**Background**

Builders of packaging, pick-and-place and indexing machines need a compact AC servo motor. Their existing amplifier drives it and reads its shaft angle. We make small electric motors. Semi-skilled staff do the final assembly, and the line has no place for shims or matched parts.

**Goals**

- 200 W: 0.637 N m continuous at 3000 rpm, 2.23 N m peak, 6000 rpm top speed.
- Absolute angle within one turn at power-up, 24 bits a turn.
- 200,000 motors a year, at a factory cost of about 60 USD.
- Bearing life (L10) of 10,000 h at 3000 rpm under the full shaft loads.

**Constraints**

- Amplifier: three-phase, 200 V, 1.5 A continuous, 5.9 A peak. The encoder gets 5 V and one RS-485 pair.
- Mounting: 60 mm square flange, pilot 50 h7 x 3 mm, four M5 screws on a 70 mm circle, tightened from behind.
- Shaft: plain, 14 h6, ending 30 mm in front of the mounting face. Run-out 0.02 mm; pilot concentric within 0.04 mm.
- Shaft loads: 245 N radial at 25 mm from the mounting face, with 74 N axial either way.
- Body: at most 80 mm behind the mounting face, 80 mm high with any transit covers, and 0.9 kg.
- Existing power plug: enters a 17 x 6 mm recess centred 43.1 mm behind the mounting face. Its M2 screws stand 25 mm apart at that station and 16.8 mm apart at 36.3 mm.
- Existing encoder plug: two M2 screws, 12.6 mm apart across the motor and 6 mm along it.
- Environment: 40 °C air, mounted on a 250 x 250 x 6 mm aluminium plate. IP67 with both plugs fitted, except at the shaft opening.
- No holding brake.

The designer's answer:

## What the shaft and the amplifier ask

0.637 N m x 314 rad/s = 200 W, so the shaft is driven directly. At 1.5 A the winding must give at least 0.637 / 1.5 = 0.42 N m per ampere. At 6000 rpm its voltage must still stay under 200 V.

The bearings' middles lie 5.9 and 45.6 mm behind the mounting face, 39.7 mm apart. The 245 N load acts 30.9 mm in front of the first:

- front bearing: 245 x 70.6 / 39.7 = 436 N
- rear bearing: 245 x 30.9 / 39.7 = 191 N

## Choices that set the layout

| Question | Taken | Weighed | Why it loses |
|---|---|---|---|
| Housing | Extruded frame between cast brackets, cast cover behind | One cast barrel from the front joint to the encoder | A 39 mm core at 2° leans 1.4 mm a side, nearly half the 3 mm wall beside the stator |
| Stator | Twelve separately wound teeth | One-piece ring | The slot mouth is 1.8 mm wide and finished coils lie 0.3 mm apart; a winding needle's path would cost turns |
| Angle sensor | Reflective optical disc | Magnet and Hall chip | 24 bits is beyond common magnetic chips, and the motor's own field is close |
| Axially fixed bearing | Rear | Front | The encoder's gap would change as the 40 mm of shaft and housing between the bearings warm unequally |

## Torque from a 54 mm core

Ten poles face twelve teeth. Each tooth carries 116 turns of 0.355 mm wire, with four coils in series per phase. I estimate 0.45 N m per ampere, which gives 0.45 x 1.5 = 0.68 N m continuous. Saturation should leave about 2.3 N m at 5.9 A. Both figures are to be tested. The 0.45 must also be worked out hot, as warm magnets weaken; below 0.42 the stack must grow. The no-load line voltage at top speed is 0.45 x 628 / √3 = 163 V.

Copper loss at rated current is 3 x 1.5² x 4.3 ohm = 29 W cold and about 40 W at 112 °C, and the wire carries 1.5 / 0.099 = 15 A/mm². Heat-conducting resin therefore fills the winding, and the core is shrunk into the aluminium frame. The 0.08 mm interference falls to about 0.04 mm at 90 °C, because the frame grows more than the core.

## A rotor that cogs less and keeps its magnets

Ten poles and twelve teeth cog every 6°. Two magnet rows 3° apart oppose each other's cogging. One sheet serves both rows: its magnet ribs stand 1.5° off symmetry about its key, and the second pack is turned over.

Each 1.2 g magnet pulls outward with 0.0012 x 0.0129 x 628² = 6 N at 6000 rpm. A 0.15 mm glass-fibre band holds them: its hoop stress is 60 / (2π x 8.4 x 0.15) = 8 MPa, and such bands bear hundreds. The rotor is 29.2 mm across in a 30 mm bore, a running gap of 0.4 mm.

## Bearings and thrust

A 6202 (7.65 kN) suits the 14 mm shaft: (7650 / 436)³ million turns is about 30,000 h at 3000 rpm. The rear 6000 (4.55 kN) takes 191 N radially and at worst 74 + 60 N axially, counting the wave washer's preload. That is about 327 N equivalent, or 15,000 h.

A shaft shoulder and a circlip hold the rear inner ring. A screwed retainer clamps the outer ring. The front ring slides against the wave washer, which takes up length tolerances without shims. Both bearings are C3, because tight seats and a warm rotor use up clearance.

The shaft is C45. Its nominal bending stress peaks under the front bearing: 245 x 30.9 / 331 mm³ = 23 MPa. The rear bearing's load tilts the housing with 191 x 33.6 = 6.4 N m at the front joint, which adds up to 102 N to one M3 tie screw.

## Reading 24 bits behind a hot motor

The glass disc carries 1024 sine lines, and the head divides each by 2¹⁴. The disc sits on a brass hub with 0.2 mm of float, so that its tracks can be centred before bonding. A moulded carrier, centred by crush ribs, holds the board, and two dowels locate the board on it. The optical gap is 1 mm. A steel disc shields the encoder from the motor's field.

## Keeping water out of four housings and two sockets

The three housing joints share one 56 x 1 mm O-ring size, squeezed from 1 to 0.815 mm. The power socket stands on a moulded gasket, squeezed from 1.55 to 1.2 mm. The encoder socket has its own O-ring in a 0.8 mm groove.

The tie screws' heads sink 0.3 mm below the mounting face. Reliefs in the body's corners clear the M5 heads.

## How 200,000 a year are made

| Pieces | Material | Process and what it asks |
|---|---|---|
| Brackets, encoder cover | Aluminium A380 | Die-cast with draft; 0.4 mm stock on turned faces |
| Frame | Aluminium 6063-T6 | Extruded and bored; spigots finished after the shrink fit |
| Stator and rotor sheets | M270-35A, 0.35 mm | Stamped, pegged into packs in the die |
| Shaft | Steel C45 | Turned, milled, seats ground |
| Insulators, board carrier | PPS-GF40 | Injection moulded |
| Slot liners | PET film | Die-cut, creased hot |
| Sockets | PBT-GF30 V0 | Injection moulded |
| Gasket; transit cap | NBR; TPE | Moulded |
| Retainer; shield | S355; DC01 | Stamped, zinc plated |
| Hub; balance rings; pins | Brass | Turned; stamped; headed |
| Circuit boards | FR4 | Etched, routed |

Bearings, magnets, disc, optical head, connectors, O-rings and screws are bought.

The cost aim favours cast housings over milled ones, one insulator used 24 times, twelve identical coils, and one rotor sheet for both rows.

## Leads that can be plugged before closing

Three 1 mm leads run from the power socket to a keyed plug on the stator's connection board. They reach it while the stator is held 30 mm clear. The fourth lead earths the rear bracket at its own screw. Five 0.6 mm wires run the long way round the encoder, so the cover can be laid aside.

## Order of assembly and service

1. Wind the segments, close the ring, solder the connection board, shrink on the frame and pot.
2. Turn both frame spigots true to the bore.
3. Fit the rear bearing, retainer, power socket and earth lead in the open rear bracket.
4. Plug in and seat the stator. Press in the rotor, then fit the circlip, wave washer and front bracket.
5. Build and align the encoder, then close the cover.

The circlip and the power socket's lock screw lie under the encoder. Replacing a rear bearing or power socket therefore means aligning the encoder again in a workshop. I accept that for the short body.

## Check against the brief

| Target | Verdict |
|---|---|
| 0.637 N m continuous, 40 °C air, given plate | To be tested; estimated winding temperature 112 °C, wire rated 155 °C, phase connector 130 °C |
| 2.23 N m peak | To be tested; the 2.3 N m estimate leaves little margin, so saturation must be calculated first |
| 6000 rpm on 200 V | To be tested; 163 V estimated without load, loaded voltage still to be calculated |
| 24 bits, absolute within a turn; 5 V, RS-485 | 1024 x 2¹⁴ = 2²⁴ meets the bits; accuracy to be tested. The controller and RS-485 driver aren't in the model yet; the protocol must be asked of the buyer |
| 10,000 h under shaft loads | Met by calculation: 15,000 h at the rear, 30,000 h in front |
| Flange, pilot, shaft, plug interfaces | Met: 60 mm flange, M5 on 70 mm, pilot 50 h7 x 3, shaft 14 h6 x 30, recess 17 x 6 at 43.1 mm, M2 at 25, 16.8 and 12.6 x 6 mm; contacts to be checked on the plugs |
| Run-out 0.02, concentricity 0.04 mm | Toleranced on the parts at the full 0.02 and 0.04 mm; bearing run-out and play come on top, so both must be tightened; assembled value to be tested |
| 80 mm behind the face | Met: 69.5 mm |
| 80 mm high | Met: 30 + 29.4 + 12.8 = 72.2 mm with the cap |
| 0.9 kg | Met: under 0.8 kg |
| IP67 except at the shaft | To be tested |
| No shims or matched parts | Met at the bearings; the optical gap's tolerances must still be summed. The disc is still centred optically, and semi-skilled staff need a fixture for it |
| No holding brake | Met |
| 200,000 a year | Not shown: the processes suit it, but cycle times and machine counts must be worked out |
| 60 USD | Not costed, quotes still needed; served by the cast housings, the shared insulator, the identical coils and the single rotor sheet |

Weak spots remain. The encoder's room may reach about 100 °C, and its connector is rated for 105 °C; unless a heat calculation confirms that, it needs a higher rating. An outward pull above the 60 N preload takes up the rear bearing's play and moves the disc slightly; the brief's 74 N does so, and the optical gap must allow for it. Only 0.8 mm of metal lies between the gasket's seat and the lock screw's thread; trial castings must be cut there to look for pores.

design.py (build123d, millimetres) builds the pieces and their assembly, and ends with product, the parts list, where each made piece names the folder of its shop programs. Its other words: bodies: what moves as one, the first standing still; joins: how the copies of a body hold; joints: a tree, each at 0 in the pose drawn; cables: drawn only; order: each copy with the way it comes from, and how far; show: about six seconds of the product at work; stands: false if it is held, hung or bolted down; mounted: what a wall, door or bench holds; in_place: wound, tied or threaded where it sits; carries: the load of its use; yearly: how many are made in a year; spec: the ratings, loads, sizes and flows of such a product; drives: what moves each axis; tools: tool points with their payload; tolerances: datums, sizes and fits that matter, by piece. Part 1 of 2:

FILE: design.py
"""AC servo motor: 60 mm flange, 200 W, 200 V, 0.637 N m at 3000 rpm, with an optical serial encoder.

Housings and shaft are built along z, which counts from the mounting face toward the rear; their y points to the sockets.
"""

import math
from functools import cache

from build123d import *


# ---- Body
SIDE = 60
RELIEF, RELIEF_R, EDGE_R = 19.4, 6, 1  # half width of the flats; the corner reliefs clear the M5 mounting bolts
FRAME_FROM, FRAME_TO, COVER_FROM, REAR_END = 12, 32, 51.2, 69.5  # the three seams and the rear end
DRAFT, CORE_DRAFT, PIN_DRAFT = 1, 2, 3  # degrees: outside, inside, in small pockets
STOCK = 0.4  # left on cast faces that are machined
BREAK, CAST_R = 0.3, 0.6  # lead-in chamfers; inside corners of castings and mouldings

# ---- Mounting face, the usual 60 mm servo flange: pilot 50 h7, four M5 bolts on a 70 circle
FLANGE_T, FLANGE_R = 6, 4.5
PILOT_D, PILOT_H = 50, 3
MOUNT_CIRCLE, MOUNT_D = 70, 5.5
OPENING_D = 25
PILOT_HOLE_CIRCLE, PILOT_HOLE_D, PILOT_HOLE_DEPTH = 37, 2.6, 1.4

# ---- Housing screws, M3: two pinwheels of opposite hand
TIE_AT = (26.8, 16.5)
COVER_SCREW_AT = TIE_AT[::-1]
NOTCH_W, NOTCH_DEPTH = 6.8, 3.8
COVER_LUG_TO = 59.8
TIE_LENGTH, COVER_SCREW_LENGTH = 35, 16
M3_THREAD_DEPTH = 8.5
WASHER_D, WASHER_BORE, WASHER_T = 6, 3.2, 0.5  # ISO 7092
LOCK_WASHER_D, LOCK_WASHER_BORE, LOCK_WASHER_T = 5.6, 3.1, 1  # DIN 7980, under the earth screw
PITCH = {2: 0.4, 2.5: 0.45, 3: 0.5}
CLEARANCE = {2: 2.4, 3: 3.4}
DRILL_POINT = 140

# ---- The three housing joints: one register and one O-ring size
REGISTER_D, REGISTER_PLAY, REGISTER_DEPTH, SPIGOT_H = 56, 0.03, 2.5, 2.4
CORD, GLAND_D, GLAND_DEPTH = 1, 57.6, 1.25

# ---- Bearings (bore, outside, width, inner ring's outside) and what holds them
FRONT_BEARING, REAR_BEARING = (15, 35, 11, 21.4), (10, 26, 8, 15.1)
FRONT_BEARING_AT, REAR_BEARING_AT = 0.4, 41.6
SEAT_FIT = 0.01  # k6 on the shaft, H7 in the brackets
WAVE_OD, WAVE_ID, WAVE_T, WAVE_HIGH, WAVE_FREE = 34.6, 29, 0.4, 1.2, 3.3
WAVE_SEAT = FRONT_BEARING_AT - WAVE_HIGH
COLLAR_FROM = FRONT_BEARING_AT + FRONT_BEARING[2]
REAR_SEAT = REAR_BEARING_AT + REAR_BEARING[2]
CLIP_T, CLIP_GROOVE_D, CLIP_GROOVE_W = 1, 9.6, 1.1  # DIN 471, 10 x 1
RETAINER_T, RETAINER_D, RETAINER_BORE, RETAINER_LOBE_D = 2, 30, 22.6, 8
RETAINER_R, RETAINER_ANGLES = 16.2, (30, 150, 270)
RETAINER_HEAD_D, RETAINER_SCREW_LENGTH, RETAINER_THREAD_DEPTH = 4.5, 6, 4.6  # ISO 10642, M2: the cones centre and clock the retainer
RETAINER_NIP = 0.25  # the outer ring stands this far out of its boss, so that the retainer clamps one that is 0.12 narrow too

# ---- Inside the brackets and the cover
FRONT_BOSS_D, FRONT_BOSS_TO, FRONT_POCKET_D, FRONT_FLOOR = 40.6, 11, 53.2, 2.5
RIB_W, RIB_TO = 2, 8.5
ROOM_D = 54.2
REAR_FLOOR, REAR_BOSS_D, REAR_LOBE_D, REAR_HOLE_D = 48.3, 32, 6.4, 21
ENCODER_FACE, ENCODER_PILOT_D = 51.7, 51
SCREW_SEAT, COUNTERBORE_D = 49.9, 4.4
EARTH_R, EARTH_ANGLE, EARTH_BOSS_D, EARTH_FACE, EARTH_TURN = 21.7, 315, 6.4, 46.2, 228
COVER_WALL, COVER_POCKET_D, COVER_POCKET_DEPTH = 2, 3.6, 7

# ---- Cover's side panel and its label
PANEL_FROM, PANEL_TOP, PANEL_STEP = 52.7, 13.4, 0.4
LABEL_SIDE, LABEL_T, LABEL_AT = 11.5, 0.1, (5, 61)

# ---- Stator: twelve wound segments, all alike
TEETH, SHEET, SHEETS = 12, 0.35, 48
STACK = SHEETS * SHEET  # interlocked dry; the die gauges the strip, and holds a pack to 0.2
STACK_FROM = 16.1
STACK_MIDDLE, STACK_TO = STACK_FROM + STACK / 2, STACK_FROM + STACK
PEG_D, PEG_H, PEG_PRESS, STATOR_PEGS = 1.2, 0.2, 0.02, ((0, 18), (0, 25))  # half-sheared pegs lock each sheet to the next
STATOR_D, STATOR_SHRINK, STATOR_BORE, FRAME_STEP_D = 54, 0.08, 30, 53  # the frame grows 0.04 more than the core at 90 C
TOOTH_W, YOKE_AT, SHOE_W, SHOE_TIP, SHOE_ROOT = 4.4, 24, 6, 15.1, 15.7
TONGUE_AT, TONGUE_R, TONGUE_PLAY = 25.9, 0.45, 0.02
FILM, FILM_OUT, FILM_LAP = 0.125, 0.5, 0.5  # slot liner: thickness, and how far it stands out of the stack and past the shoe's tip
FLAP_TO, FLAP_OUT, EAR_TO = 15.3, 2.5, 23.3  # its flap lies between two coils, with ears between their end turns
SADDLE, OUTER_FLANGE_T, FLANGE_DRAFT, INSULATOR_PLAY = 0.8, 1.1, 0.5, 0.1
TURNS, WIRE_D = 116, 0.355  # 0.411 at most over the enamel; 0.45 N m an ampere, 4.3 ohm a phase
# Seven layers hold 19, 18, 19, 18, 19, 15 and 8 turns. They cross at the tooth's ends, and stand a whole wire a layer there.
COIL_BUILD, COIL_INNER_END, COIL_COVER = 2.9, 2.2, 0.5  # seven layers; five at the inner flange; resin over the end turns
END_ROOM = SADDLE + COIL_BUILD + COIL_COVER  # height of the insulator's flanges
COIL_FROM, COIL_TO, COIL_GAP = 15.95, YOKE_AT - FILM, 0.31
TAIL_R, TAIL_OUT, TAIL_HOLE_D = 23.5, 0.2, 0.9
RING_BOARD_D, RING_BOARD_BORE, RING_BOARD_T = 52, 32, 0.8
RING_BOARD_AT = STACK_TO + END_ROOM
RESIN_TO = 38.5  # set by the potting mould from the frame, whatever the packs measure; 0.8 short of the socket's pad
PHASE_HEADER_R, PHASE_HEADER_ANGLE, PHASE_PITCH, PHASE_WAYS = 18.8, 217.5, 4, "WUV"
PHASE_HEADER, PHASE_PLUG, PHASE_PLUG_IN = (12.6, 3.8, 3.6), (11.4, 2.6, 4.8), 3  # wide, thick, long; the plug passes through the socket's window
LEAD_D = 1

# ---- Rotor: ten poles in two rows
POLES, SKEW = 10, 3  # half a cogging period between the rows
CORE_D, CORE_BORE, CORE_PRESS = 22.9, 16, 0.02
PACK = SHEETS // 2 + 1  # sheets in each of the two packs: one more than its magnets are long, so that they fit the shortest pack
CORE_FROM, CORE_TO = STACK_MIDDLE - PACK * SHEET, STACK_MIDDLE + PACK * SHEET
KEY_W, KEY_H = 0.5, 0.4  # ribs that space the magnets
KEYWAY_W, KEYWAY_DEPTH, NOSE_H, NOSE_PLAY = 3, 0.8, 0.6, 0.05  # a nose in the sheets' bore keys both packs to the shaft
ROTOR_PEG_R, ROTOR_PEG_COUNT = 9.7, 4
MAGNET_CROWN, MAGNET_EDGE, MAGNET_SPAN, BOND = 3, 1.8, 33, 0.02
ROTOR_D = 29.2
BALANCE_D, BALANCE_BORE, BALANCE_T = 28, 16.1, 2  # bonded; they lie against the packs' ends

# ---- Shaft: output end 14 h6 x 30
SHAFT_D, SHAFT_TIP, SHAFT_SHOULDER, TIP_CHAMFER = 14, -30, -2.3, 0.5
CENTRE_D, CENTRE_PILOT_D, CENTRE_DEPTH = 2.65, 1.25, 3
COLLAR_D, NECK_D, NECK_FROM = 19, 12.5, 36.6
UNDERCUT_W, UNDERCUT_DEPTH = 0.9, 0.2  # run-out for the grinding wheel
STUB_D, STUB_PLAY, STUB_FROM, STUB_TO = 6, 0.02, 53, 59
FLAT_AT, FLAT_W = 2.6, 3

# ---- Encoder
SHIELD_D, SHIELD_BORE, SHIELD_T = 50.6, 15, 0.5
HUB_D, HUB_H, HUB_FLANGE_D, HUB_FLANGE_T, HUB_SCREW_AT = 13.5, 4.4, 18, 0.9, 2.2
DISC_D, DISC_BORE, DISC_T, TRACK_R = 28, 10, 1, 11.5
DISC_FLOAT = 0.2  # how far the disc can be pushed each way, to centre its tracks before it is bonded
DISC_AT = STUB_FROM + HUB_H + HUB_FLANGE_T
HEAD_SIDE, HEAD_T, OPTICAL_GAP = 5, 1, 1
BOARD_D, BOARD_T = 40, 1.2
BOARD_AT = DISC_AT + DISC_T + OPTICAL_GAP + HEAD_T
CARRIER_AT = ENCODER_FACE + SHIELD_T
CARRIER_H = BOARD_AT - CARRIER_AT
CARRIER_PLAY, CARRIER_BASE_T, CARRIER_WALL_D, CARRIER_WALL = 0.5, 2, 39.4, 1.6
CRUSH_RIBS, CRUSH_RIB_R, CRUSH = 6, 0.5, 0.03  # ribs on its rim give in the pilot, and centre it there
CARRIER_SCREW_R, CARRIER_ANGLES = 22.3, (30, 150, 260)  # uneven, so that it fits one way
POST_R, POST_ANGLES, POST_D, POST_HOLE_D = 17.2, (85, 210, 325), 4.8, 1.8
DOWEL_R, DOWEL_ANGLES, DOWEL_POST_D = 17.4, (250, 55), 3  # two moulded dowels locate the board: in a hole beside the head, and in a slot
DOWEL_HOLE_D, DOWEL_PLAY, DOWEL_SLOT, DOWEL_H = 1.6, 0.05, 2.2, 1.6
HEAD_ANGLE = 270
HEADER_AT, HEADER, PLUG, PLUG_IN = (10.3, 5.5), (7, 3.6, 5.35), (6, 2.4, 5), 3.5  # Molex Pico-Clasp, five ways, side entry: its back; wide, thick, long
BARB_W, BARB_H, BARB_FROM, BARB_TO, PLUG_KEY = 2, 0.3, 0.7, 1.7, 0.5  # latch and key of both inner plugs

# ---- Power socket
WINDOW_AT, WINDOW_L, WINDOW_W, WINDOW_R = 43.1, 17, 6, 0.7
PLUG_HOLES = ((8.4, 36.3, 2.3), (12.5, WINDOW_AT, 3.8))  # M2 for the cable's plug: half spacing, place, thread depth
TUB_RIM = 28.3
LEDGE_AT, LEDGE_W, PAD_W, PAD_UNDER, PAD_FROM = 22.6, 1, 20.6, 21.5, 39.3
GASKET_SEAT_L, GASKET_SEAT_W, GASKET_SEAT_R = 16.6, 5.6, 1.1  # the ledge is milled from the same axis as the lock screw's hole
TUB_UNDER, TUB_WALL, TUB_FLOOR, TUB_PLAY, TUB_KEY = 23.8, 0.85, 0.8, 0.1, 1.2
CELL_W, CELL_H = 2.7, 3  # each pin stands in a walled cell: 8 of creepage to the next
BLOCK_H, BLOCK_R, BLOCK_KEY, BLOCK_PLAY = 4.4, 0.4, 1.1, 0.25
LUG_L, LUG_H = 8, 0.45  # the block is deeper in its middle, under the lock screw
GASKET_T, GASKET_W, GASKET_PLAY = 1.55, 0.85, 0.2  # free; it is squeezed by a fifth
LOCK_AT, LOCK_BOSS_D, LOCK_BOSS_FROM, LOCK_HOLE_D = 20.8, 4.6, 45.3, 2.1
POWER_PINS = {"U": -5.95, "W": -2.35, "V": 2.35, "earth": 5.95}
PIN_D, PIN_PRESS, PIN_NOSE, PIN_SHANK, PIN_COLLAR_D, PIN_COLLAR_T = 1.1, 0.01, 2.8, 6.6, 1.5, 0.5  # knurled under the collar
# The phases' collars are sunk in the floor and the earth's stands on it: a plug meets the key first, earth 0.4 later and the phases 0.9 later
PIN_SEATS = {name: TUB_FLOOR - PIN_COLLAR_T * (name != "earth") for name in POWER_PINS}

# ---- Encoder socket, under its cap
SOCKET_AT, SOCKET_SEAT = (-8, 60.8), 29.4
SHROUD_L, SHROUD_W, SHROUD_H, SHROUD_R, SHROUD_WALL = 9.6, 11.6, 6.2, 1.8, 1.2
SOCKET_SCREWS, SOCKET_THREAD_DEPTH, WIRE_HOLE_D, SOCKET_SEAL_D = ((-7.2, -3), (7.2, 3)), 4.2, 7.8, 8.5
# The cable's plug is screwed down on two towers with M2 inserts, which presses its gasket on the shroud's rim
TOWERS, TOWER_D, TOWER_TOP, INSERT_D, INSERT_L, INSERT_HOLE_DEPTH = ((-6.3, 3), (6.3, -3)), 5.3, 6.6, 3, 4, 5
SOCKET_GROOVE, SOCKET_BOSS_W, SOCKET_BOSS_UNDER = 0.8, 5.4, 22.6
SIGNAL_PINS = ((-1.1, 2.2), (-1.1, 0), (-1.1, -2.2), (1.1, 1.1), (1.1, -1.1))  # 5 V, 0 V, data +, data -, shield
CAP_WALL = 1
CAP_R, CAP_TOP, CAP_EDGE_R, CAP_TIP_D, CAP_TIP_H = 2.8, 10.3, 2, 10.8, 2.5
CAP_L, CAP_W = 19.8, 14.8  # above the skirt
CAP_HEM, CAP_BULGE, CAP_WAIST, CAP_FLARE, CAP_TUCK = 0.7, 2.6, 7.2, 1.3, 0.4  # heights of the skirt's edge, bulge and end; how far it stands out, and turns in again
SOCKET_T, CAP_GRIP = 2.5, 0.1  # the socket's flange stretches the cap's skirt
LIP_AT, LIP_LAND, CAP_BEAD, CAP_LEAD, LEAD_IN = 1.4, 0.4, 0.5, 0.6, 25  # a bead in the hem snaps under the flange's lip; height and angle of its lead-in
SOCKET_RIM = CAP_FLARE - CAP_WALL + CAP_GRIP
SOCKET_L, SOCKET_W, SOCKET_R = CAP_L + 2 * SOCKET_RIM, CAP_W + 2 * SOCKET_RIM, CAP_R + SOCKET_RIM
SEAT_EDGE = SOCKET_AT[0] + SOCKET_L / 2 + 0.3
SEAT_FROM, SEAT_R = 53.3, 3.2  # the milled seat begins behind the cover's gland, whose lip keeps its cast skin

BOTTOM = (Align.CENTER, Align.CENTER, Align.MIN)
HALF_SLOT = 180 / TEETH


def tan(degrees):
    return math.tan(math.radians(degrees))


def polar(radius, degrees):
    return radius * math.cos(math.radians(degrees)), radius * math.sin(math.radians(degrees))


def pinwheel(point):
    x, y = point
    return [(x, y), (-y, x), (-x, -y), (y, -x)]


def level(z):
    return Plane.XY.offset(z)


def top_plane(height, x=0, z=0):
    """A plane on the socket side of a housing, with its z pointing out."""
    return Plane(origin=(x, height, z), x_dir=(1, 0, 0), z_dir=(0, 1, 0))


def rear_top(z):
    """Height of the rear bracket's drafted top."""
    return SIDE / 2 - (z - FRAME_TO) * tan(DRAFT)


def turned(points, round_at=(), radius=0):
    """A solid of revolution about z through (radius, z) points; those listed by index are rounded."""
    with BuildPart(mode=Mode.PRIVATE) as solid:
        with BuildSketch(Plane.XZ) as section:
            with BuildLine():
                Polyline(*points, close=True)
            make_face()
            if round_at:
                fillet([section.vertices().sort_by_distance(points[i])[0] for i in round_at], radius)
        revolve(axis=Axis.Z)
    return solid.part


def ring(outside, bore, height):
    return turned([(bore / 2, 0), (outside / 2, 0), (outside / 2, height), (bore / 2, height)])


def edges_at(builder, z):
    """The edges that lie in one level."""
    return builder.edges().filter_by(lambda e: abs(e.center().Z - z) < 0.001 and e.bounding_box().size.Z < 0.001)


def drill_depth(d, thread):
    """Depth of the tap drill's full diameter under a blind thread."""
    return thread + 2 * PITCH[d]


@cache
def tapped_hole(d, thread):
    """A blind tapped hole from z = 0 downward, with its lead-in and the drill's point."""
    core, full = (d - PITCH[d]) / 2, drill_depth(d, thread)
    return turned([(0, 0.5), (d / 2 + 0.15, 0.5), (d / 2 + 0.15, 0), (d / 2, -0.15), (d / 2, -thread), (core, -thread), (core, -full), (0, -full - core / tan(DRILL_POINT / 2))])


def register(face, way):
    """The room for a spigot and its O-ring, behind a joint face."""
    r, gland = REGISTER_D / 2, GLAND_D / 2
    steps = [(gland + BREAK, -1), (gland + BREAK, 0), (gland, BREAK), (gland, GLAND_DEPTH), (r + 0.15, GLAND_DEPTH), (r, GLAND_DEPTH + 0.15), (r, REGISTER_DEPTH), (25, REGISTER_DEPTH), (25, -1)]
    return turned([(radius, face + way * depth) for radius, depth in steps])


def round_spigot(face, way):
    """What is turned away to leave a spigot on a joint face."""
    r = (REGISTER_D - REGISTER_PLAY) / 2
    steps = [(SIDE, 0), (r, 0), (r, SPIGOT_H - BREAK), (r - BREAK, SPIGOT_H), (0, SPIGOT_H), (0, 6), (SIDE, 6)]
    return turned([(radius, face + way * height) for radius, height in steps])


@cache
def body_outline():
    with BuildSketch(mode=Mode.PRIVATE) as outline:
        Rectangle(SIDE, SIDE)
        with GridLocations(2 * RELIEF + SIDE, 2 * RELIEF + SIDE, 2, 2):
            RectangleRounded(SIDE, SIDE, RELIEF_R, mode=Mode.SUBTRACT)
        fillet([v for v in outline.vertices() if max(abs(v.X), abs(v.Y)) > SIDE / 2 - 0.01], EDGE_R)
    return outline.sketch


EARTH_AT = polar(EARTH_R, EARTH_ANGLE)
MOUNT_HOLES = pinwheel(polar(MOUNT_CIRCLE / 2, 45))
RETAINER_SCREWS = [polar(RETAINER_R, a) for a in RETAINER_ANGLES]
CARRIER_SCREWS = [polar(CARRIER_SCREW_R, a) for a in CARRIER_ANGLES]
POSTS = [polar(POST_R, a) for a in POST_ANGLES]
DOWELS = [polar(DOWEL_R, a) for a in DOWEL_ANGLES]
DOWEL_LINE = math.degrees(math.atan2(DOWELS[1][1] - DOWELS[0][1], DOWELS[1][0] - DOWELS[0][0]))
TAIL_ANGLES = [HALF_SLOT / 2 + k * HALF_SLOT for k in range(2 * TEETH)]
ROTOR_PEGS = [polar(ROTOR_PEG_R, (k + 0.5) * 360 / ROTOR_PEG_COUNT) for k in range(ROTOR_PEG_COUNT)]
BLOCK_L, BLOCK_W = (size - 2 * LEDGE_W - 0.9 for size in (WINDOW_L, WINDOW_W))


def block_outline(play):
    """The power socket's pin block, or with play its opening. The earth end is clipped, so that the socket goes in one way only."""
    with BuildSketch(mode=Mode.PRIVATE) as outline:
        Rectangle(BLOCK_L + 2 * play, BLOCK_W + 2 * play)
        chamfer(outline.vertices().group_by(Axis.X)[-1], BLOCK_KEY + play / 2)
        fillet(outline.vertices(), BLOCK_R + play)
    return outline.sketch


# ---------------------------------------------------------------- housings


@cache
def screw_notches():
    """Four pockets for the tie screws' heads, open to the flange's edge."""
    with BuildPart(mode=Mode.PRIVATE) as notches:
        with BuildSketch(level(-STOCK)):
            with PolarLocations(0, 4):
                with Locations(TIE_AT):
                    Circle(NOTCH_W / 2)
                    Rectangle(SIDE / 2 + 0.6 - TIE_AT[0], NOTCH_W, align=(Align.MIN, Align.CENTER))
        extrude(amount=NOTCH_DEPTH + STOCK, taper=PIN_DRAFT)
    return notches.part


@cache
def front_casting():
    mouth, step = FRAME_FROM + STOCK, FRAME_FROM - REGISTER_DEPTH + STOCK
    boss, pocket, bore = FRONT_BOSS_D / 2, FRONT_POCKET_D / 2, FRONT_BEARING[1] / 2 - STOCK
    lean = (FRONT_BOSS_TO - FRONT_FLOOR) * tan(PIN_DRAFT)
    with BuildPart() as casting:
        with BuildSketch(level(-STOCK)):
            RectangleRounded(SIDE, SIDE, FLANGE_R)
        extrude(amount=FLANGE_T + STOCK, taper=DRAFT)
        with BuildSketch(level(-STOCK)):
            add(body_outline())
        extrude(amount=mouth + STOCK, taper=DRAFT)
        with BuildSketch(level(-STOCK)):
            Circle(PILOT_D / 2 + STOCK + 0.1)
        extrude(amount=STOCK - PILOT_H, taper=PIN_DRAFT)
        fillet(edges_at(casting, -STOCK).sort_by(SortBy.LENGTH)[-1], CAST_R)
        # Room round the bearing boss, with four ribs
        add(turned([(0, mouth), (REGISTER_D / 2 - STOCK, mouth), (REGISTER_D / 2 - STOCK - 0.15, step), (pocket, step), (pocket - lean, FRONT_FLOOR), (boss + lean, FRONT_FLOOR), (boss, FRONT_BOSS_TO),
                    (bore, FRONT_BOSS_TO), (bore - 0.4, WAVE_SEAT + STOCK), (OPENING_D / 2 - STOCK, WAVE_SEAT + STOCK), (OPENING_D / 2 - STOCK - 0.2, -PILOT_H), (0, -PILOT_H)], (2, 4, 5, 8), CAST_R), mode=Mode.SUBTRACT)
        with BuildSketch(level(FRONT_FLOOR - 0.5)):
            with PolarLocations((boss + pocket) / 2, 4, 45):
                Rectangle(pocket - boss + 2, RIB_W + 0.7)
        extrude(amount=RIB_TO - FRONT_FLOOR + 0.5, taper=PIN_DRAFT)
        fillet(casting.edges(Select.NEW), 0.5)
        add(screw_notches(), mode=Mode.SUBTRACT)
        with BuildSketch(level(-PILOT_H)):
            with PolarLocations(PILOT_HOLE_CIRCLE / 2, 4, 45):
                Circle(PILOT_HOLE_D / 2)
        extrude(amount=PILOT_HOLE_DEPTH, taper=2 * PIN_DRAFT, mode=Mode.SUBTRACT)
        # Cored leads for the drills
        with BuildSketch(level(FLANGE_T)):
            with Locations(MOUNT_HOLES):
                Circle(MOUNT_D / 2 - 0.2)
        extrude(amount=-FLANGE_T - STOCK, taper=PIN_DRAFT, mode=Mode.SUBTRACT)
        with BuildSketch(level(mouth)):
            with Locations(pinwheel(TIE_AT)):
                Circle(CLEARANCE[3] / 2 - 0.05)
        extrude(amount=NOTCH_DEPTH - mouth, taper=2.5, mode=Mode.SUBTRACT)
    return casting.part


def make_front_bracket():
    pilot, opening, bore = PILOT_D / 2 - 0.005, OPENING_D / 2, (FRONT_BEARING[1] + SEAT_FIT) / 2
    with BuildPart() as bracket:
        add(front_casting())
        # Mounting face and pilot
        add(turned([(SIDE, 0), (pilot, 0), (pilot, BREAK - PILOT_H), (pilot - BREAK, -PILOT_H), (pilot - BREAK, -4), (SIDE, -4)]), mode=Mode.SUBTRACT)
        # Joint face, register, bearing seat and shaft opening
        split(bisect_by=level(FRAME_FROM), keep=Keep.BOTTOM)
        add(register(FRAME_FROM, -1), mode=Mode.SUBTRACT)
        add(turned([(0, FRONT_BOSS_TO), (bore + 0.5, FRONT_BOSS_TO), (bore, FRONT_BOSS_TO - 0.5), (bore, WAVE_SEAT), (opening, WAVE_SEAT), (opening, 0.5 - PILOT_H), (opening + 0.5, -PILOT_H), (0, -PILOT_H)]), mode=Mode.SUBTRACT)
        with Locations(Plane.YX):
            with Locations(MOUNT_HOLES):
                CounterSinkHole(MOUNT_D / 2, MOUNT_D / 2 + BREAK, FLANGE_T + 0.01, 90)
        with Locations(pinwheel(TIE_AT)):
            Hole(CLEARANCE[3] / 2)
    return bracket.part


def make_frame():
    """The shrink fit swells it by about 0.06, so both spigots and joint faces keep stock, and are turned to size with the stator in."""
    front, rear = FRAME_FROM - SPIGOT_H, FRAME_TO + SPIGOT_H
    with BuildPart() as frame:
        with BuildSketch(level(front)):
            add(body_outline())
        extrude(amount=rear - front)
        add(round_spigot(FRAME_FROM, -1), mode=Mode.SUBTRACT)
        add(round_spigot(FRAME_TO, 1), mode=Mode.SUBTRACT)
        # The stator's seat, with a step for it to stop on
        add(turned([(0, front), (FRAME_STEP_D / 2, front), (FRAME_STEP_D / 2, STACK_FROM), (STATOR_D / 2, STACK_FROM), (STATOR_D / 2, rear - 0.5), (STATOR_D / 2 + BREAK, rear), (0, rear)]), mode=Mode.SUBTRACT)
        with Locations(pinwheel(TIE_AT)):
            Hole(CLEARANCE[3] / 2)
    return frame.part


@cache
def power_window():
    """The recess of the power socket as cast, and the opening inside its ledge."""
    ledge = LEDGE_AT + STOCK
    with BuildPart(mode=Mode.PRIVATE) as window:
        with BuildSketch(top_plane(SIDE / 2, z=WINDOW_AT)):
            RectangleRounded(WINDOW_L, WINDOW_W, WINDOW_R)
        extrude(amount=ledge - SIDE / 2, taper=CORE_DRAFT)
        with BuildSketch(top_plane(ledge, z=WINDOW_AT)):
            add(block_outline(BLOCK_PLAY))
        extrude(amount=PAD_UNDER - ledge - 0.5, taper=PIN_DRAFT)
    return window.part


@cache
def rear_casting():
    mouth, step, back = FRAME_TO - STOCK, FRAME_TO + REGISTER_DEPTH - STOCK, COVER_FROM + STOCK
    end, boss_face = back + SPIGOT_H, REAR_BEARING_AT + RETAINER_NIP - STOCK
    room, spigot, recess, bore, hole = ROOM_D / 2, REGISTER_D / 2 + STOCK, ENCODER_PILOT_D / 2 - STOCK, REAR_BEARING[1] / 2 - STOCK, REAR_HOLE_D / 2
    with BuildPart() as casting:
        with BuildSketch(level(mouth)):
            add(body_outline())
        extrude(amount=back - mouth, taper=DRAFT)
        # Spigot and recess on the encoder's side; room, bosses and socket pad on the motor's side
        add(turned([(0, back), (spigot + 0.15, back), (spigot, end), (recess, end), (recess - 0.1, ENCODER_FACE + STOCK), (0, ENCODER_FACE + STOCK)]))
        add(turned([(0, mouth), (REGISTER_D / 2 - STOCK, mouth), (REGISTER_D / 2 - STOCK - 0.15, step), (room, step), (room - (REAR_FLOOR - step) * tan(CORE_DRAFT), REAR_FLOOR),
                    (REAR_BOSS_D / 2, REAR_FLOOR), (REAR_BOSS_D / 2 - 0.4, boss_face), (bore, boss_face), (bore - 0.35, REAR_SEAT - STOCK), (hole, REAR_SEAT - STOCK), (hole - 0.25, end), (0, end)], (4, 5), 1), mode=Mode.SUBTRACT)
        with BuildSketch(level(REAR_FLOOR + 0.5)):
            with Locations(RETAINER_SCREWS):
                Circle(REAR_LOBE_D / 2)
        extrude(amount=boss_face - REAR_FLOOR - 0.5, taper=PIN_DRAFT)
        with BuildSketch(level(REAR_FLOOR + 0.5)):
            with Locations(EARTH_AT):
                Circle(EARTH_BOSS_D / 2 + 0.2)
        extrude(amount=EARTH_FACE - REAR_FLOOR - 0.5, taper=PIN_DRAFT)
        fillet(casting.edges(Select.NEW), CAST_R)
        with BuildSketch(level(REAR_FLOOR + 0.5)):
            with Locations((0, LOCK_AT)):
                Circle(LOCK_BOSS_D / 2 + 0.2)
        extrude(amount=LOCK_BOSS_FROM - REAR_FLOOR - 0.5, taper=PIN_DRAFT)
        with BuildSketch(level(REAR_FLOOR + 0.5)):
            with Locations((0, PAD_UNDER - 0.2)):
                RectangleRounded(PAD_W + 0.7, 6.8, 1.2, align=(Align.CENTER, Align.MIN))
        extrude(amount=PAD_FROM - REAR_FLOOR - 0.5, taper=CORE_DRAFT)
        fillet(edges_at(casting, REAR_FLOOR).filter_by(lambda e: e.center().Y > LOCK_AT - LOCK_BOSS_D and e.length < PAD_W), 0.5)
        add(power_window(), mode=Mode.SUBTRACT)
    return casting.part


def make_rear_bracket():
    bore, boss_face, recess, end = (REAR_BEARING[1] + SEAT_FIT) / 2, REAR_BEARING_AT + RETAINER_NIP, ENCODER_PILOT_D / 2, COVER_FROM + SPIGOT_H
    with BuildPart() as bracket:
        add(rear_casting())
        # Motor side: joint face, register and bearing seat
        split(bisect_by=level(FRAME_TO), keep=Keep.TOP)
        add(register(FRAME_TO, 1), mode=Mode.SUBTRACT)
        add(turned([(0, PAD_FROM), (20, PAD_FROM), (20, boss_face), (bore + BREAK, boss_face), (bore, boss_face + BREAK), (bore, REAR_SEAT), (0, REAR_SEAT)]), mode=Mode.SUBTRACT)
        # Encoder side: the cover's spigot and the carrier's pilot
        add(round_spigot(COVER_FROM, 1), mode=Mode.SUBTRACT)
        add(turned([(0, end), (recess + BREAK, end), (recess, end - BREAK), (recess, ENCODER_FACE), (0, ENCODER_FACE)]), mode=Mode.SUBTRACT)
        with Locations([Plane((x, y, FRAME_TO), z_dir=(0, 0, -1)) for x, y in pinwheel(TIE_AT)] + [Plane((x, y, COVER_FROM)) for x, y in pinwheel(COVER_SCREW_AT)]):
            add(tapped_hole(3, M3_THREAD_DEPTH), mode=Mode.SUBTRACT)
        with Locations([Plane((x, y, boss_face), z_dir=(0, 0, -1)) for x, y in RETAINER_SCREWS]):
            add(tapped_hole(2, RETAINER_THREAD_DEPTH), mode=Mode.SUBTRACT)
        with Locations(level(ENCODER_FACE)):
            with Locations((0, LOCK_AT)):
                CounterBoreHole(1, COUNTERBORE_D / 2, ENCODER_FACE - SCREW_SEAT, ENCODER_FACE - WINDOW_AT)
            with Locations(CARRIER_SCREWS):
                Hole(1, ENCODER_FACE - REAR_FLOOR + 0.2)
            with Locations(EARTH_AT):
                Hole(1.5, ENCODER_FACE - EARTH_FACE)
        # Seat of the power socket's gasket
        with BuildSketch(top_plane(LEDGE_AT, z=WINDOW_AT)):
            RectangleRounded(GASKET_SEAT_L, GASKET_SEAT_W, GASKET_SEAT_R)
        extrude(amount=SIDE / 2 - LEDGE_AT, mode=Mode.SUBTRACT)
        # Fixing holes for the power cable's plug
        for across, along, thread in PLUG_HOLES:
            with Locations([top_plane(rear_top(along), side * across, along) for side in (-1, 1)]):
                add(tapped_hole(2, thread), mode=Mode.SUBTRACT)
    return bracket.part


@cache
def cover_casting():
    mouth, step, floor = COVER_FROM - STOCK, COVER_FROM + REGISTER_DEPTH - STOCK, REAR_END - COVER_WALL
    with BuildPart() as casting:
        with BuildSketch(level(mouth)):
            add(body_outline())
        extrude(amount=REAR_END - mouth, taper=DRAFT)
        fillet(casting.edges().group_by(Axis.Z)[-1], 0.6)
        # The band at the joint is set back in front of the side panel
        with BuildSketch(level(mouth)):
            with Locations((PANEL_STEP - SIDE / 2, PANEL_TOP)):
                Rectangle(2, SIDE, align=(Align.MAX, Align.MAX))
        extrude(amount=PANEL_FROM - mouth, taper=DRAFT, mode=Mode.SUBTRACT)
        # Recesses for the screw heads
        with BuildSketch(level(REAR_END)):
            with PolarLocations(0, 4):
                with Locations([tuple(v - NOTCH_W / 2 - 0.2 for v in COVER_SCREW_AT)]):
                    RectangleRounded(16, 16, NOTCH_W / 2 + 0.2, align=(Align.MIN, Align.MIN))
        extrude(amount=COVER_LUG_TO - REAR_END, taper=1.5, mode=Mode.SUBTRACT)
        # The encoder's room, with a wall round each recess
        with BuildSketch(level(step)) as room:
            Circle(ROOM_D / 2)
            with Locations(pinwheel(COVER_SCREW_AT)):
                Circle(NOTCH_W / 2 + 1.6, mode=Mode.SUBTRACT)
            fillet(room.vertices(), 3)
        extrude(amount=floor - step, taper=CORE_DRAFT, mode=Mode.SUBTRACT)
        fillet(edges_at(casting, floor), 1)
        # A boss that keeps the socket's inner screw out of the sealed room
        with BuildSketch(level(floor + 0.5)):
            with Locations((SOCKET_AT[0] + SOCKET_SCREWS[1][0], SOCKET_BOSS_UNDER)):
                RectangleRounded(SOCKET_BOSS_W, SOCKET_SEAT - SOCKET_BOSS_UNDER, 1.5, align=(Align.CENTER, Align.MIN))
        extrude(amount=SOCKET_AT[1] - SOCKET_SCREWS[1][1] - SOCKET_BOSS_W / 2 - floor - 0.5, taper=CORE_DRAFT)
        fillet(casting.edges(Select.NEW), CAST_R)
        with BuildSketch(level(mouth)):
            Circle(REGISTER_D / 2 - STOCK)
        extrude(amount=step - mouth, taper=PIN_DRAFT, mode=Mode.SUBTRACT)
        # Cored screw holes, and pockets that thin the four free lobes
        with BuildSketch(level(mouth)):
            with Locations(pinwheel(COVER_SCREW_AT)):
                Circle(CLEARANCE[3] / 2 - 0.05)
        extrude(amount=COVER_LUG_TO - mouth, taper=2.4, mode=Mode.SUBTRACT)
        with BuildSketch(level(mouth)):
            with Locations(pinwheel(TIE_AT)):
                Circle(COVER_POCKET_D / 2)
        extrude(amount=COVER_POCKET_DEPTH, taper=PIN_DRAFT, mode=Mode.SUBTRACT)
    return casting.part


def make_encoder_cover():
    with BuildPart() as cover:
        add(cover_casting())
        split(bisect_by=level(COVER_FROM), keep=Keep.TOP)
        add(register(COVER_FROM, 1), mode=Mode.SUBTRACT)
        with Locations(pinwheel(COVER_SCREW_AT)):
            Hole(CLEARANCE[3] / 2, REAR_END)
        # Seat, wire hole and threads of the encoder socket
        with BuildSketch(top_plane(SOCKET_SEAT, SEAT_EDGE, SEAT_FROM)):
            RectangleRounded(SIDE, SIDE, SEAT_R, align=Align.MAX)
        extrude(amount=1, mode=Mode.SUBTRACT)
        with Locations(top_plane(SOCKET_SEAT, *SOCKET_AT)):
            CounterSinkHole(WIRE_HOLE_D / 2, WIRE_HOLE_D / 2 + 0.15, 8, 90)
            with Locations(*SOCKET_SCREWS):
                add(tapped_hole(2, SOCKET_THREAD_DEPTH), mode=Mode.SUBTRACT)
    return cover.part


def make_label():
    with BuildPart() as label:
        with BuildSketch():
            RectangleRounded(LABEL_SIDE, LABEL_SIDE, 0.4)
        extrude(amount=LABEL_T)
    return label.part


# ---------------------------------------------------------------- stator


def slot_edge(y):
    """Half the width that one tooth's winding may take at the height y."""
    return y * tan(HALF_SLOT) - COIL_GAP / 2


@cache
def segment_outline():
    """One tooth with its share of the yoke; the tooth lies along y."""
    outer, bore = (STATOR_D + STATOR_SHRINK) / 2, STATOR_BORE / 2
    flank = [polar(outer, 90 - HALF_SLOT), (YOKE_AT * tan(HALF_SLOT), YOKE_AT), (TOOTH_W / 2, YOKE_AT), (TOOTH_W / 2, SHOE_ROOT), (SHOE_W / 2, SHOE_TIP), (SHOE_W / 2, math.sqrt(bore**2 - SHOE_W**2 / 4))]
    other = [(-x, y) for x, y in flank]
    with BuildSketch(mode=Mode.PRIVATE) as outline:
        with BuildLine():
            Polyline(flank)
            ThreePointArc(flank[-1], (0, bore), other[-1])
            Polyline(other)
            ThreePointArc(other[0], (0, outer), flank[0])
        make_face()
    return outline.sketch


def interlocked(sheet, pegs):
    """A sheet with pegs pushed half through it: each is pressed into the pit of the next."""
    with BuildPart() as lamination:
        extrude(sheet, amount=SHEET)
        with Locations(*pegs):
            Cylinder(PEG_D / 2, PEG_H, align=BOTTOM, mode=Mode.SUBTRACT)
            with Locations((0, 0, SHEET)):
                Cylinder((PEG_D + PEG_PRESS) / 2, PEG_H, align=BOTTOM)
    return lamination.part


def pierced(sheet, pegs):
    """The sheet that ends a pack has holes in place of pegs."""
    with BuildPart() as lamination:
        extrude(sheet, amount=SHEET)
        with Locations(*pegs):
            Hole(PEG_D / 2)
    return lamination.part


def stator_sheet():
    with BuildSketch(mode=Mode.PRIVATE) as flat:
        add(segment_outline())
        fillet([v for v in flat.vertices() if abs(v.X) < SHOE_W / 2 + 0.1], SHEET / 2)
        with Locations(polar(TONGUE_AT, 90 + HALF_SLOT)):
            Circle(TONGUE_R)
        with Locations(polar(TONGUE_AT, 90 - HALF_SLOT)):
            Circle(TONGUE_R + TONGUE_PLAY, mode=Mode.SUBTRACT)
    return flat.sketch


def make_stator_lamination():
    return interlocked(stator_sheet(), STATOR_PEGS)


def make_stator_end_lamination():
    return pierced(stator_sheet(), STATOR_PEGS)


def flap_edge(y):
    """The outside of the liner's flap at the height y."""
    return slot_edge(y) + FILM / math.cos(math.radians(HALF_SLOT))


LINER_X = TOOTH_W / 2 + FILM
SHOE_BEND = math.degrees(math.atan2(SHOE_W / 2 - TOOTH_W / 2, SHOE_ROOT - SHOE_TIP))
LINER_TIP = Vector(SHOE_W / 2, SHOE_TIP) + Vector(polar(FILM_LAP, SHOE_BEND - 90))
# The liner's outside: over the shoe, up the tooth, along the yoke, and back down between the coils
LINER_PATH = [(LINER_TIP.X, LINER_TIP.Y), (TOOTH_W / 2, SHOE_ROOT), (TOOTH_W / 2, YOKE_AT), (flap_edge(YOKE_AT), YOKE_AT), (flap_edge(FLAP_TO), FLAP_TO)]
INNER_FLANGE_FROM, OUTER_FLANGE_FROM, WINGS_FROM = COIL_FROM - SADDLE, YOKE_AT + INSULATOR_PLAY, FILM_OUT + INSULATOR_PLAY
COIL_X = LINER_X + COIL_BUILD
COIL_KNEE = (COIL_X + COIL_GAP / 2) / tan(HALF_SLOT)  # from here outward the slot takes all seven layers


def across_flap(y):
    """The flap's outer and inner face, square across from each other."""
    outside = Vector(flap_edge(y), y)
    return outside, outside + Vector(polar(FILM, 180 - HALF_SLOT))


def make_slot_liner():
    """Creased film that wraps one side of a coil; its flap is folded down after winding. z = 0 is the middle of the stack."""
    inside = [across_flap(FLAP_TO)[1], (slot_edge(COIL_TO), COIL_TO), (LINER_X, COIL_TO), (LINER_X, SHOE_ROOT + FILM * tan(SHOE_BEND / 2)), LINER_TIP + Vector(polar(FILM, SHOE_BEND))]
    with BuildPart() as liner:
        with BuildSketch() as section:
            with BuildLine():
                Polyline(*LINER_PATH, *inside, close=True)
            make_face()
            for points, radius in ((inside[1:4], FILM), (LINER_PATH[1:4], 2 * FILM)):
                fillet([section.vertices().sort_by_distance(p)[0] for p in points], radius)
        extrude(amount=STACK / 2 + FILM_OUT, both=True)
        with BuildSketch():
            with BuildLine():
                Polyline(*across_flap(COIL_FROM), *across_flap(EAR_TO)[::-1], close=True)
            make_face()
        extrude(amount=STACK / 2 + FLAP_OUT, both=True)
    return liner.part


def make_insulator():
    """A saddle on the tooth's end, between the liners' ends, and two flanges that hold the end turns."""
    with BuildPart() as insulator:
        with Locations((0, INNER_FLANGE_FROM)):
            Box(TOOTH_W - INSULATOR_PLAY, OUTER_FLANGE_FROM - INNER_FLANGE_FROM + 0.5, SADDLE, align=(Align.CENTER, Align.MIN, Align.MIN))
        fillet(insulator.edges().filter_by(Axis.Y).group_by(Axis.Z)[-1], SADDLE - WINGS_FROM)
        with BuildSketch(level(WINGS_FROM)) as flanges:
            with Locations((0, INNER_FLANGE_FROM)):
                Rectangle(2 * slot_edge(INNER_FLANGE_FROM), SADDLE, align=(Align.CENTER, Align.MIN))
            with Locations((0, OUTER_FLANGE_FROM)):
                Rectangle(2 * slot_edge(COIL_TO), OUTER_FLANGE_T, align=(Align.CENTER, Align.MIN))
        extrude(amount=END_ROOM - WINGS_FROM, taper=FLANGE_DRAFT)
        extrude(flanges.sketch.faces().sort_by(Axis.Y)[-1], amount=WINGS_FROM, dir=(0, 0, -1))
    return insulator.part


def make_coil():
    """More layers lie toward the yoke, where the slot is wider; each of them also passes over the tooth's ends."""
    bend = SADDLE - FILM_OUT
    with BuildPart() as coil:
        for y, side, end in ((COIL_FROM, slot_edge(COIL_FROM) - LINER_X, COIL_INNER_END), (COIL_KNEE, COIL_BUILD, COIL_BUILD), (COIL_TO, COIL_BUILD, COIL_BUILD)):
            with BuildSketch(Plane.XZ.offset(-y)):
                RectangleRounded(2 * (LINER_X + side), STACK + 2 * (SADDLE + end), bend + side)
        loft(ruled=True)
        with BuildSketch(Plane.XZ):
            RectangleRounded(2 * LINER_X, STACK + 2 * SADDLE, bend)
        extrude(amount=-STATOR_D, mode=Mode.SUBTRACT)
        with BuildSketch(level(STACK / 2 + 2 * SADDLE)):  # start and finish of the wire, folded double and twisted
            with Locations([polar(TAIL_R, 90 + side * HALF_SLOT / 2) for side in (-1, 1)]):
                Circle(WIRE_D)
        extrude(amount=END_ROOM - 2 * SADDLE + RING_BOARD_T + TAIL_OUT)
    return coil.part


def wound_tooth():
    """The outline of a finished segment. The resin also soaks the winding and the crevices within it"""
    mouth = LINER_TIP.X + FILM
    slot = [(FLAP_TO * tan(HALF_SLOT), FLAP_TO), (mouth, FLAP_TO), (mouth, STATOR_BORE / 2 - 1)]
    outlines = [([(SIDE * tan(HALF_SLOT), SIDE), *slot], 0), ([(OUTER_FLANGE_FROM * tan(HALF_SLOT), OUTER_FLANGE_FROM), *slot], WINGS_FROM),
                ([(COIL_X, OUTER_FLANGE_FROM), (COIL_X, COIL_KNEE), (slot_edge(COIL_FROM), COIL_FROM)], SADDLE + COIL_BUILD)]
    with BuildPart(mode=Mode.PRIVATE) as tooth:
        for flank, reach in outlines:
            with BuildSketch():
                with BuildLine():
                    Polyline(*flank, *[(-x, y) for x, y in flank[::-1]], close=True)
                make_face()
            extrude(amount=STACK / 2 + reach, both=True)
        for y, half_width, thick in ((INNER_FLANGE_FROM, slot_edge(INNER_FLANGE_FROM), SADDLE), (OUTER_FLANGE_FROM, slot_edge(COIL_TO), OUTER_FLANGE_T)):
            with Locations((0, y)):
                Box(2 * half_width, thick, STACK + 2 * END_ROOM, align=(Align.CENTER, Align.MIN, Align.CENTER))
        with Locations((0, OUTER_FLANGE_FROM + OUTER_FLANGE_T)):  # the stubs of the insulators' gates
            Box(3.4, 1, STACK + 4)
    return tooth.part


def make_encapsulation():
    """Resin, cast under vacuum between the coils, round the end turns and over the connection board; z = 0 is the middle of the stack."""
    board, top = STACK / 2 + END_ROOM, RESIN_TO - STACK_MIDDLE
    with BuildPart() as resin:
        with Locations((0, 0, -board)):
            add(ring(FRAME_STEP_D, STATOR_BORE, board + top))
        with PolarLocations(0, TEETH):
            add(wound_tooth(), mode=Mode.SUBTRACT)
        with PolarLocations((COIL_FROM + YOKE_AT) / 2 + 0.3, TEETH, HALF_SLOT):  # the liners' ears
            Box(YOKE_AT - COIL_FROM, COIL_GAP + 0.04, STACK + 2 * FLAP_OUT, mode=Mode.SUBTRACT)
        with Locations((0, 0, board)):
            add(ring(RING_BOARD_D, RING_BOARD_BORE, RING_BOARD_T), mode=Mode.SUBTRACT)
        with Locations([(*polar(TAIL_R, a), board - 2 * COIL_COVER) for a in TAIL_ANGLES]):
            Cylinder(WIRE_D, 2 * COIL_COVER + RING_BOARD_T + TAIL_OUT, align=BOTTOM, mode=Mode.SUBTRACT)
        with Locations(Location((*polar(PHASE_HEADER_R, PHASE_HEADER_ANGLE), board + RING_BOARD_T), (0, 0, PHASE_HEADER_ANGLE - 90))):
            Box(*PHASE_HEADER, align=BOTTOM, mode=Mode.SUBTRACT)
    return resin.part


def make_connection_board():
    """Four layers: the one toward the coils has no copper but each coil's own two pads."""
    with BuildPart() as board:
        with BuildSketch():
            Circle(RING_BOARD_D / 2)
            Circle(RING_BOARD_BORE / 2, mode=Mode.SUBTRACT)
            with Locations([polar(TAIL_R, a) for a in TAIL_ANGLES]):
                Circle(TAIL_HOLE_D / 2, mode=Mode.SUBTRACT)
        extrude(amount=RING_BOARD_T)
    return board.part


# ---------------------------------------------------------------- rotor

# Diameter and rear end of each step, from the tip
SHAFT_STEPS = [(SHAFT_D - 0.005, SHAFT_SHOULDER), (FRONT_BEARING[0] + SEAT_FIT, COLLAR_FROM), (COLLAR_D, CORE_FROM - BALANCE_T), (CORE_BORE + CORE_PRESS, NECK_FROM),
               (NECK_D, REAR_BEARING_AT), (REAR_BEARING[0] + SEAT_FIT, STUB_FROM), (STUB_D - STUB_PLAY, STUB_TO)]
# Diameter, front flank and width of the undercuts at the bearings' shoulders and of the circlip's groove
SHAFT_GROOVES = [(FRONT_BEARING[0] - 2 * UNDERCUT_DEPTH, COLLAR_FROM - UNDERCUT_W, UNDERCUT_W), (REAR_BEARING[0] - 2 * UNDERCUT_DEPTH, REAR_BEARING_AT, UNDERCUT_W), (CLIP_GROOVE_D, REAR_SEAT, CLIP_GROOVE_W)]
KEYWAY_FLOOR = CORE_BORE / 2 - KEYWAY_DEPTH


def make_shaft():
    with BuildPart() as shaft:
        start = SHAFT_TIP
        for d, end in SHAFT_STEPS:
            with Locations((0, 0, start)):
                Cylinder(d / 2, end - start, align=BOTTOM)
            start = end
        rim = lambda z: shaft.edges().filter_by(GeomType.CIRCLE).filter_by_position(Axis.Z, z - 0.01, z + 0.01).sort_by(SortBy.RADIUS)[-1]
        chamfer(rim(SHAFT_TIP), TIP_CHAMFER)
        chamfer([rim(z) for z in (SHAFT_SHOULDER, NECK_FROM, STUB_FROM, STUB_TO)], BREAK)
        for d, z, width in SHAFT_GROOVES:
            with Locations((0, 0, z)):
                add(ring(COLLAR_D, d, width), mode=Mode.SUBTRACT)
        with Locations(Plane((0, 0, SHAFT_TIP), z_dir=(0, 0, -1)), level(STUB_TO)):  # DIN 332 centre holes
            CounterSinkHole(CENTRE_PILOT_D / 2, CENTRE_D / 2, CENTRE_DEPTH, 60)
        with Locations((0, FLAT_AT, STUB_FROM + HUB_SCREW_AT)):  # flat for the hub's set screw
            Box(STUB_D, STUB_D, FLAT_W, align=(Align.CENTER, Align.MIN, Align.CENTER), mode=Mode.SUBTRACT)
        with BuildSketch(top_plane(KEYWAY_FLOOR, z=CORE_FROM)):  # keyway for the rotor's packs, open toward the rear
            Circle(KEYWAY_W / 2)
            Rectangle(KEYWAY_W, NECK_FROM - CORE_FROM, align=(Align.CENTER, Align.MAX))
        extrude(amount=2 * KEYWAY_DEPTH, mode=Mode.SUBTRACT)
    return shaft.part


def rotor_sheet():
    """The ribs stand half the skew off symmetry about the nose, so that a pack that is turned over gives the second row."""
    with BuildSketch(mode=Mode.PRIVATE) as flat:
        Circle(CORE_D / 2)
        with PolarLocations(CORE_D / 2, POLES, -SKEW / 2):
            Rectangle(2 * KEY_H, KEY_W)
        Circle(CORE_BORE / 2, mode=Mode.SUBTRACT)
        with Locations((0, CORE_BORE / 2)):
            RectangleRounded(KEYWAY_W - NOSE_PLAY, 2 * NOSE_H, SHEET / 2)
    return flat.sketch


def make_rotor_lamination():
    return interlocked(rotor_sheet(), ROTOR_PEGS)


def make_rotor_end_lamination():
    return pierced(rotor_sheet(), ROTOR_PEGS)


def make_magnet():
    """Crowned, for a sinusoidal field; its length lies along z."""
    inner = CORE_D / 2 + BOND
    foot, edge = ([polar(r, 90 + side * MAGNET_SPAN / 2) for side in (-1, 1)] for r in (inner, inner + MAGNET_EDGE))
    with BuildPart() as magnet:
        with BuildSketch():
            with BuildLine():
                ThreePointArc(foot[0], (0, inner), foot[1])
                Line(foot[1], edge[1])
                ThreePointArc(edge[1], (0, CORE_D / 2 + MAGNET_CROWN), edge[0])
                Line(edge[0], foot[0])
            make_face()
        extrude(amount=STACK / 2)
    return magnet.part


def make_retaining_band():
    with BuildPart() as band:
        add(ring(ROTOR_D, CORE_D + 2 * MAGNET_CROWN, STACK))
    return band.part


def make_balance_ring():
    with BuildPart() as balance:
        Cylinder(BALANCE_D / 2, BALANCE_T, align=BOTTOM)
        Hole(BALANCE_BORE / 2)
    return balance.part

def make_bearing_retainer():
    with BuildPart() as retainer:
        with BuildSketch() as flat:
            Circle(RETAINER_D / 2)
            with Locations(RETAINER_SCREWS):
                Circle(RETAINER_LOBE_D / 2)
            fillet(flat.vertices(), 3)
            Circle(RETAINER_BORE / 2, mode=Mode.SUBTRACT)
        extrude(amount=RETAINER_T)
        with Locations([Plane((x, y, 0), z_dir=(0, 0, -1)) for x, y in RETAINER_SCREWS]):
            CounterSinkHole(CLEARANCE[2] / 2, RETAINER_HEAD_D / 2, RETAINER_T, 90)
    return retainer.part


# ---------------------------------------------------------------- encoder


def make_magnetic_shield():
    with BuildPart() as shield:
        with BuildSketch():
            Circle(SHIELD_D / 2)
            Circle(SHIELD_BORE / 2, mode=Mode.SUBTRACT)
            with Locations(CARRIER_SCREWS):
                Circle(CLEARANCE[2] / 2 + 0.1, mode=Mode.SUBTRACT)
        extrude(amount=SHIELD_T)
    return shield.part


def make_encoder_hub():
    bore, seat, top = STUB_D / 2, DISC_BORE / 2 - DISC_FLOAT, HUB_H + HUB_FLANGE_T
    with BuildPart() as hub:
        add(turned([(bore + BREAK, 0), (HUB_D / 2, 0), (HUB_D / 2, HUB_H), (HUB_FLANGE_D / 2, HUB_H), (HUB_FLANGE_D / 2, top), (seat, top), (seat, top + DISC_T - BREAK), (seat - BREAK, top + DISC_T), (bore, top + DISC_T), (bore, BREAK)]))
        with BuildSketch(top_plane(0, z=HUB_SCREW_AT)):
            Circle(1.25)  # M2.5
        extrude(amount=HUB_D, mode=Mode.SUBTRACT)
    return hub.part


def make_code_disc():
    with BuildPart() as disc:
        add(ring(DISC_D, DISC_BORE, DISC_T))
    return disc.part


def make_board_carrier():
    base, wall, lean = (ENCODER_PILOT_D - CARRIER_PLAY) / 2, CARRIER_WALL_D / 2, CARRIER_H * tan(DRAFT)
    with BuildPart() as carrier:
        add(turned([(wall - CARRIER_WALL - lean, 0), (base, 0), (base, CARRIER_BASE_T), (wall + lean, CARRIER_BASE_T), (wall, CARRIER_H), (wall - CARRIER_WALL + lean, CARRIER_H)], (3,), 0.5))
        with PolarLocations(ENCODER_PILOT_D / 2 + CRUSH - CRUSH_RIB_R, CRUSH_RIBS, 180 / CRUSH_RIBS):
            Cylinder(CRUSH_RIB_R, CARRIER_BASE_T, align=BOTTOM)
        with BuildSketch():
            with Locations(POSTS):
                Circle(POST_D / 2 + lean)
            with Locations(DOWELS):
                Circle(DOWEL_POST_D / 2 + lean)
        extrude(amount=CARRIER_H, taper=DRAFT)
        fillet(carrier.edges(Select.NEW).filter_by(lambda e: e.bounding_box().size.Z > CARRIER_H / 2), CAST_R)
        with BuildSketch(level(CARRIER_H)):
            with Locations(POSTS):
                Circle(POST_HOLE_D / 2)
        extrude(amount=-CARRIER_H, taper=0.5, mode=Mode.SUBTRACT)
        with Locations([(*p, CARRIER_H) for p in DOWELS]):
            Cylinder((DOWEL_HOLE_D - DOWEL_PLAY) / 2, DOWEL_H, align=BOTTOM)
        chamfer(edges_at(carrier, CARRIER_H + DOWEL_H), BREAK)
        with Locations(CARRIER_SCREWS):
            Hole(CLEARANCE[2] / 2, CARRIER_BASE_T)
    return carrier.part


def make_encoder_board():
    with BuildPart() as board:
        with BuildSketch():
            Circle(BOARD_D / 2)
            with Locations(POSTS):
                Circle(CLEARANCE[2] / 2, mode=Mode.SUBTRACT)
            with Locations(DOWELS[0]):
                Circle(DOWEL_HOLE_D / 2, mode=Mode.SUBTRACT)
            with Locations(DOWELS[1]):
                SlotOverall(DOWEL_SLOT, DOWEL_HOLE_D, DOWEL_LINE, mode=Mode.SUBTRACT)
        extrude(amount=BOARD_T)
    return board.part


def make_optical_head():
    with BuildPart() as head:
        Box(HEAD_SIDE, HEAD_SIDE, HEAD_T, align=BOTTOM)
        Box(HEAD_SIDE - 1.4, HEAD_SIDE - 1.4, 0.15, align=BOTTOM, mode=Mode.SUBTRACT)
    return head.part


def make_header(body, plug, depth):
    """Its mouth faces z; a rib keys the plug, and a window takes its latch."""
    floor = body[2] - depth
    with BuildPart() as header:
        Box(*body, align=BOTTOM)
        with Locations((0, 0, floor)):
            Box(*plug, align=BOTTOM, mode=Mode.SUBTRACT)
        with Locations((plug[0] / 2, -plug[1] / 2, floor)):
            Box(PLUG_KEY, PLUG_KEY, depth, align=(Align.MAX, Align.MIN, Align.MIN))
        with Locations((0, 0, floor + BARB_FROM)):
            Box(BARB_W + 0.2, body[1], BARB_TO - BARB_FROM + 0.05, align=(Align.CENTER, Align.MIN, Align.MIN), mode=Mode.SUBTRACT)
    return header.part


def make_plug(body):
    """z = 0 is its nose."""
    side = body[1] / 2
    with BuildPart() as plug:
        Box(*body, align=BOTTOM)
        with Locations((body[0] / 2, -side)):
            Box(PLUG_KEY, PLUG_KEY, body[2], align=(Align.MAX, Align.MIN, Align.MIN), mode=Mode.SUBTRACT)
        with BuildSketch(Plane.YZ):
            Polygon((side, BARB_FROM), (side + BARB_H, BARB_TO), (side, BARB_TO), align=None)
        extrude(amount=BARB_W / 2, both=True)
    return plug.part


# ---------------------------------------------------------------- sockets

TUB_L, TUB_W = (size - 2 * TUB_PLAY - 2 * (SIDE / 2 - TUB_RIM) * tan(CORE_DRAFT) for size in (WINDOW_L, WINDOW_W))


def make_power_socket():
    """z = 0 is the face on the gasket."""
    height = TUB_RIM - TUB_UNDER
    with BuildPart() as socket:
        with BuildSketch(level(height)):
            RectangleRounded(TUB_L, TUB_W, WINDOW_R)
        extrude(amount=-height, taper=CORE_DRAFT)
        with BuildSketch(level(height)) as mouth:
            Rectangle(TUB_L - 2 * TUB_WALL, TUB_W - 2 * TUB_WALL)
            chamfer(mouth.vertices().group_by(Axis.X)[-1], TUB_KEY)  # keys the plug at the rim
        extrude(amount=TUB_FLOOR - height, taper=CORE_DRAFT, mode=Mode.SUBTRACT)
        # Walls between the pins
        pins = sorted(POWER_PINS.values())
        with BuildSketch(level(TUB_FLOOR)):
            for left, right in zip(pins, pins[1:]):
                with Locations(((left + right) / 2, 0)):
                    Rectangle(right - left - CELL_W, TUB_W - TUB_WALL)
        extrude(amount=CELL_H, taper=0.5)
        fillet(edges_at(socket, TUB_FLOOR), CAST_R / 2)
        # The block that holds the pins, with a cross hole whose cone lets the lock screw draw it down
        with BuildSketch():
            add(block_outline(0))
        extrude(amount=-BLOCK_H, taper=DRAFT)
        with BuildSketch():
            Rectangle(LUG_L, BLOCK_W)
        extrude(amount=-BLOCK_H - LUG_H, taper=DRAFT)
        for name, x in POWER_PINS.items():
            with Locations((x, 0, PIN_SEATS[name])):
                Hole((PIN_D - PIN_PRESS) / 2)
                Cylinder(PIN_COLLAR_D / 2 + 0.05, PIN_COLLAR_T, align=BOTTOM, mode=Mode.SUBTRACT)
        with Locations(Plane((0, -BLOCK_W / 2, LOCK_AT - TUB_UNDER), z_dir=(0, -1, 0))):
            CounterSinkHole(LOCK_HOLE_D / 2, LOCK_HOLE_D / 2 + BREAK, BLOCK_W, 60)
    return socket.part


def make_socket_gasket():
    with BuildPart() as gasket:
        with BuildSketch():
            for out, mode in ((GASKET_PLAY + GASKET_W, Mode.ADD), (GASKET_PLAY, Mode.SUBTRACT)):
                RectangleRounded(BLOCK_L + 2 * out, BLOCK_W + 2 * out, WINDOW_R, mode=mode)
        extrude(amount=GASKET_T)
        fillet(gasket.edges().filter_by(lambda e: e.bounding_box().size.Z < 0.01), 0.3)
    return gasket.part
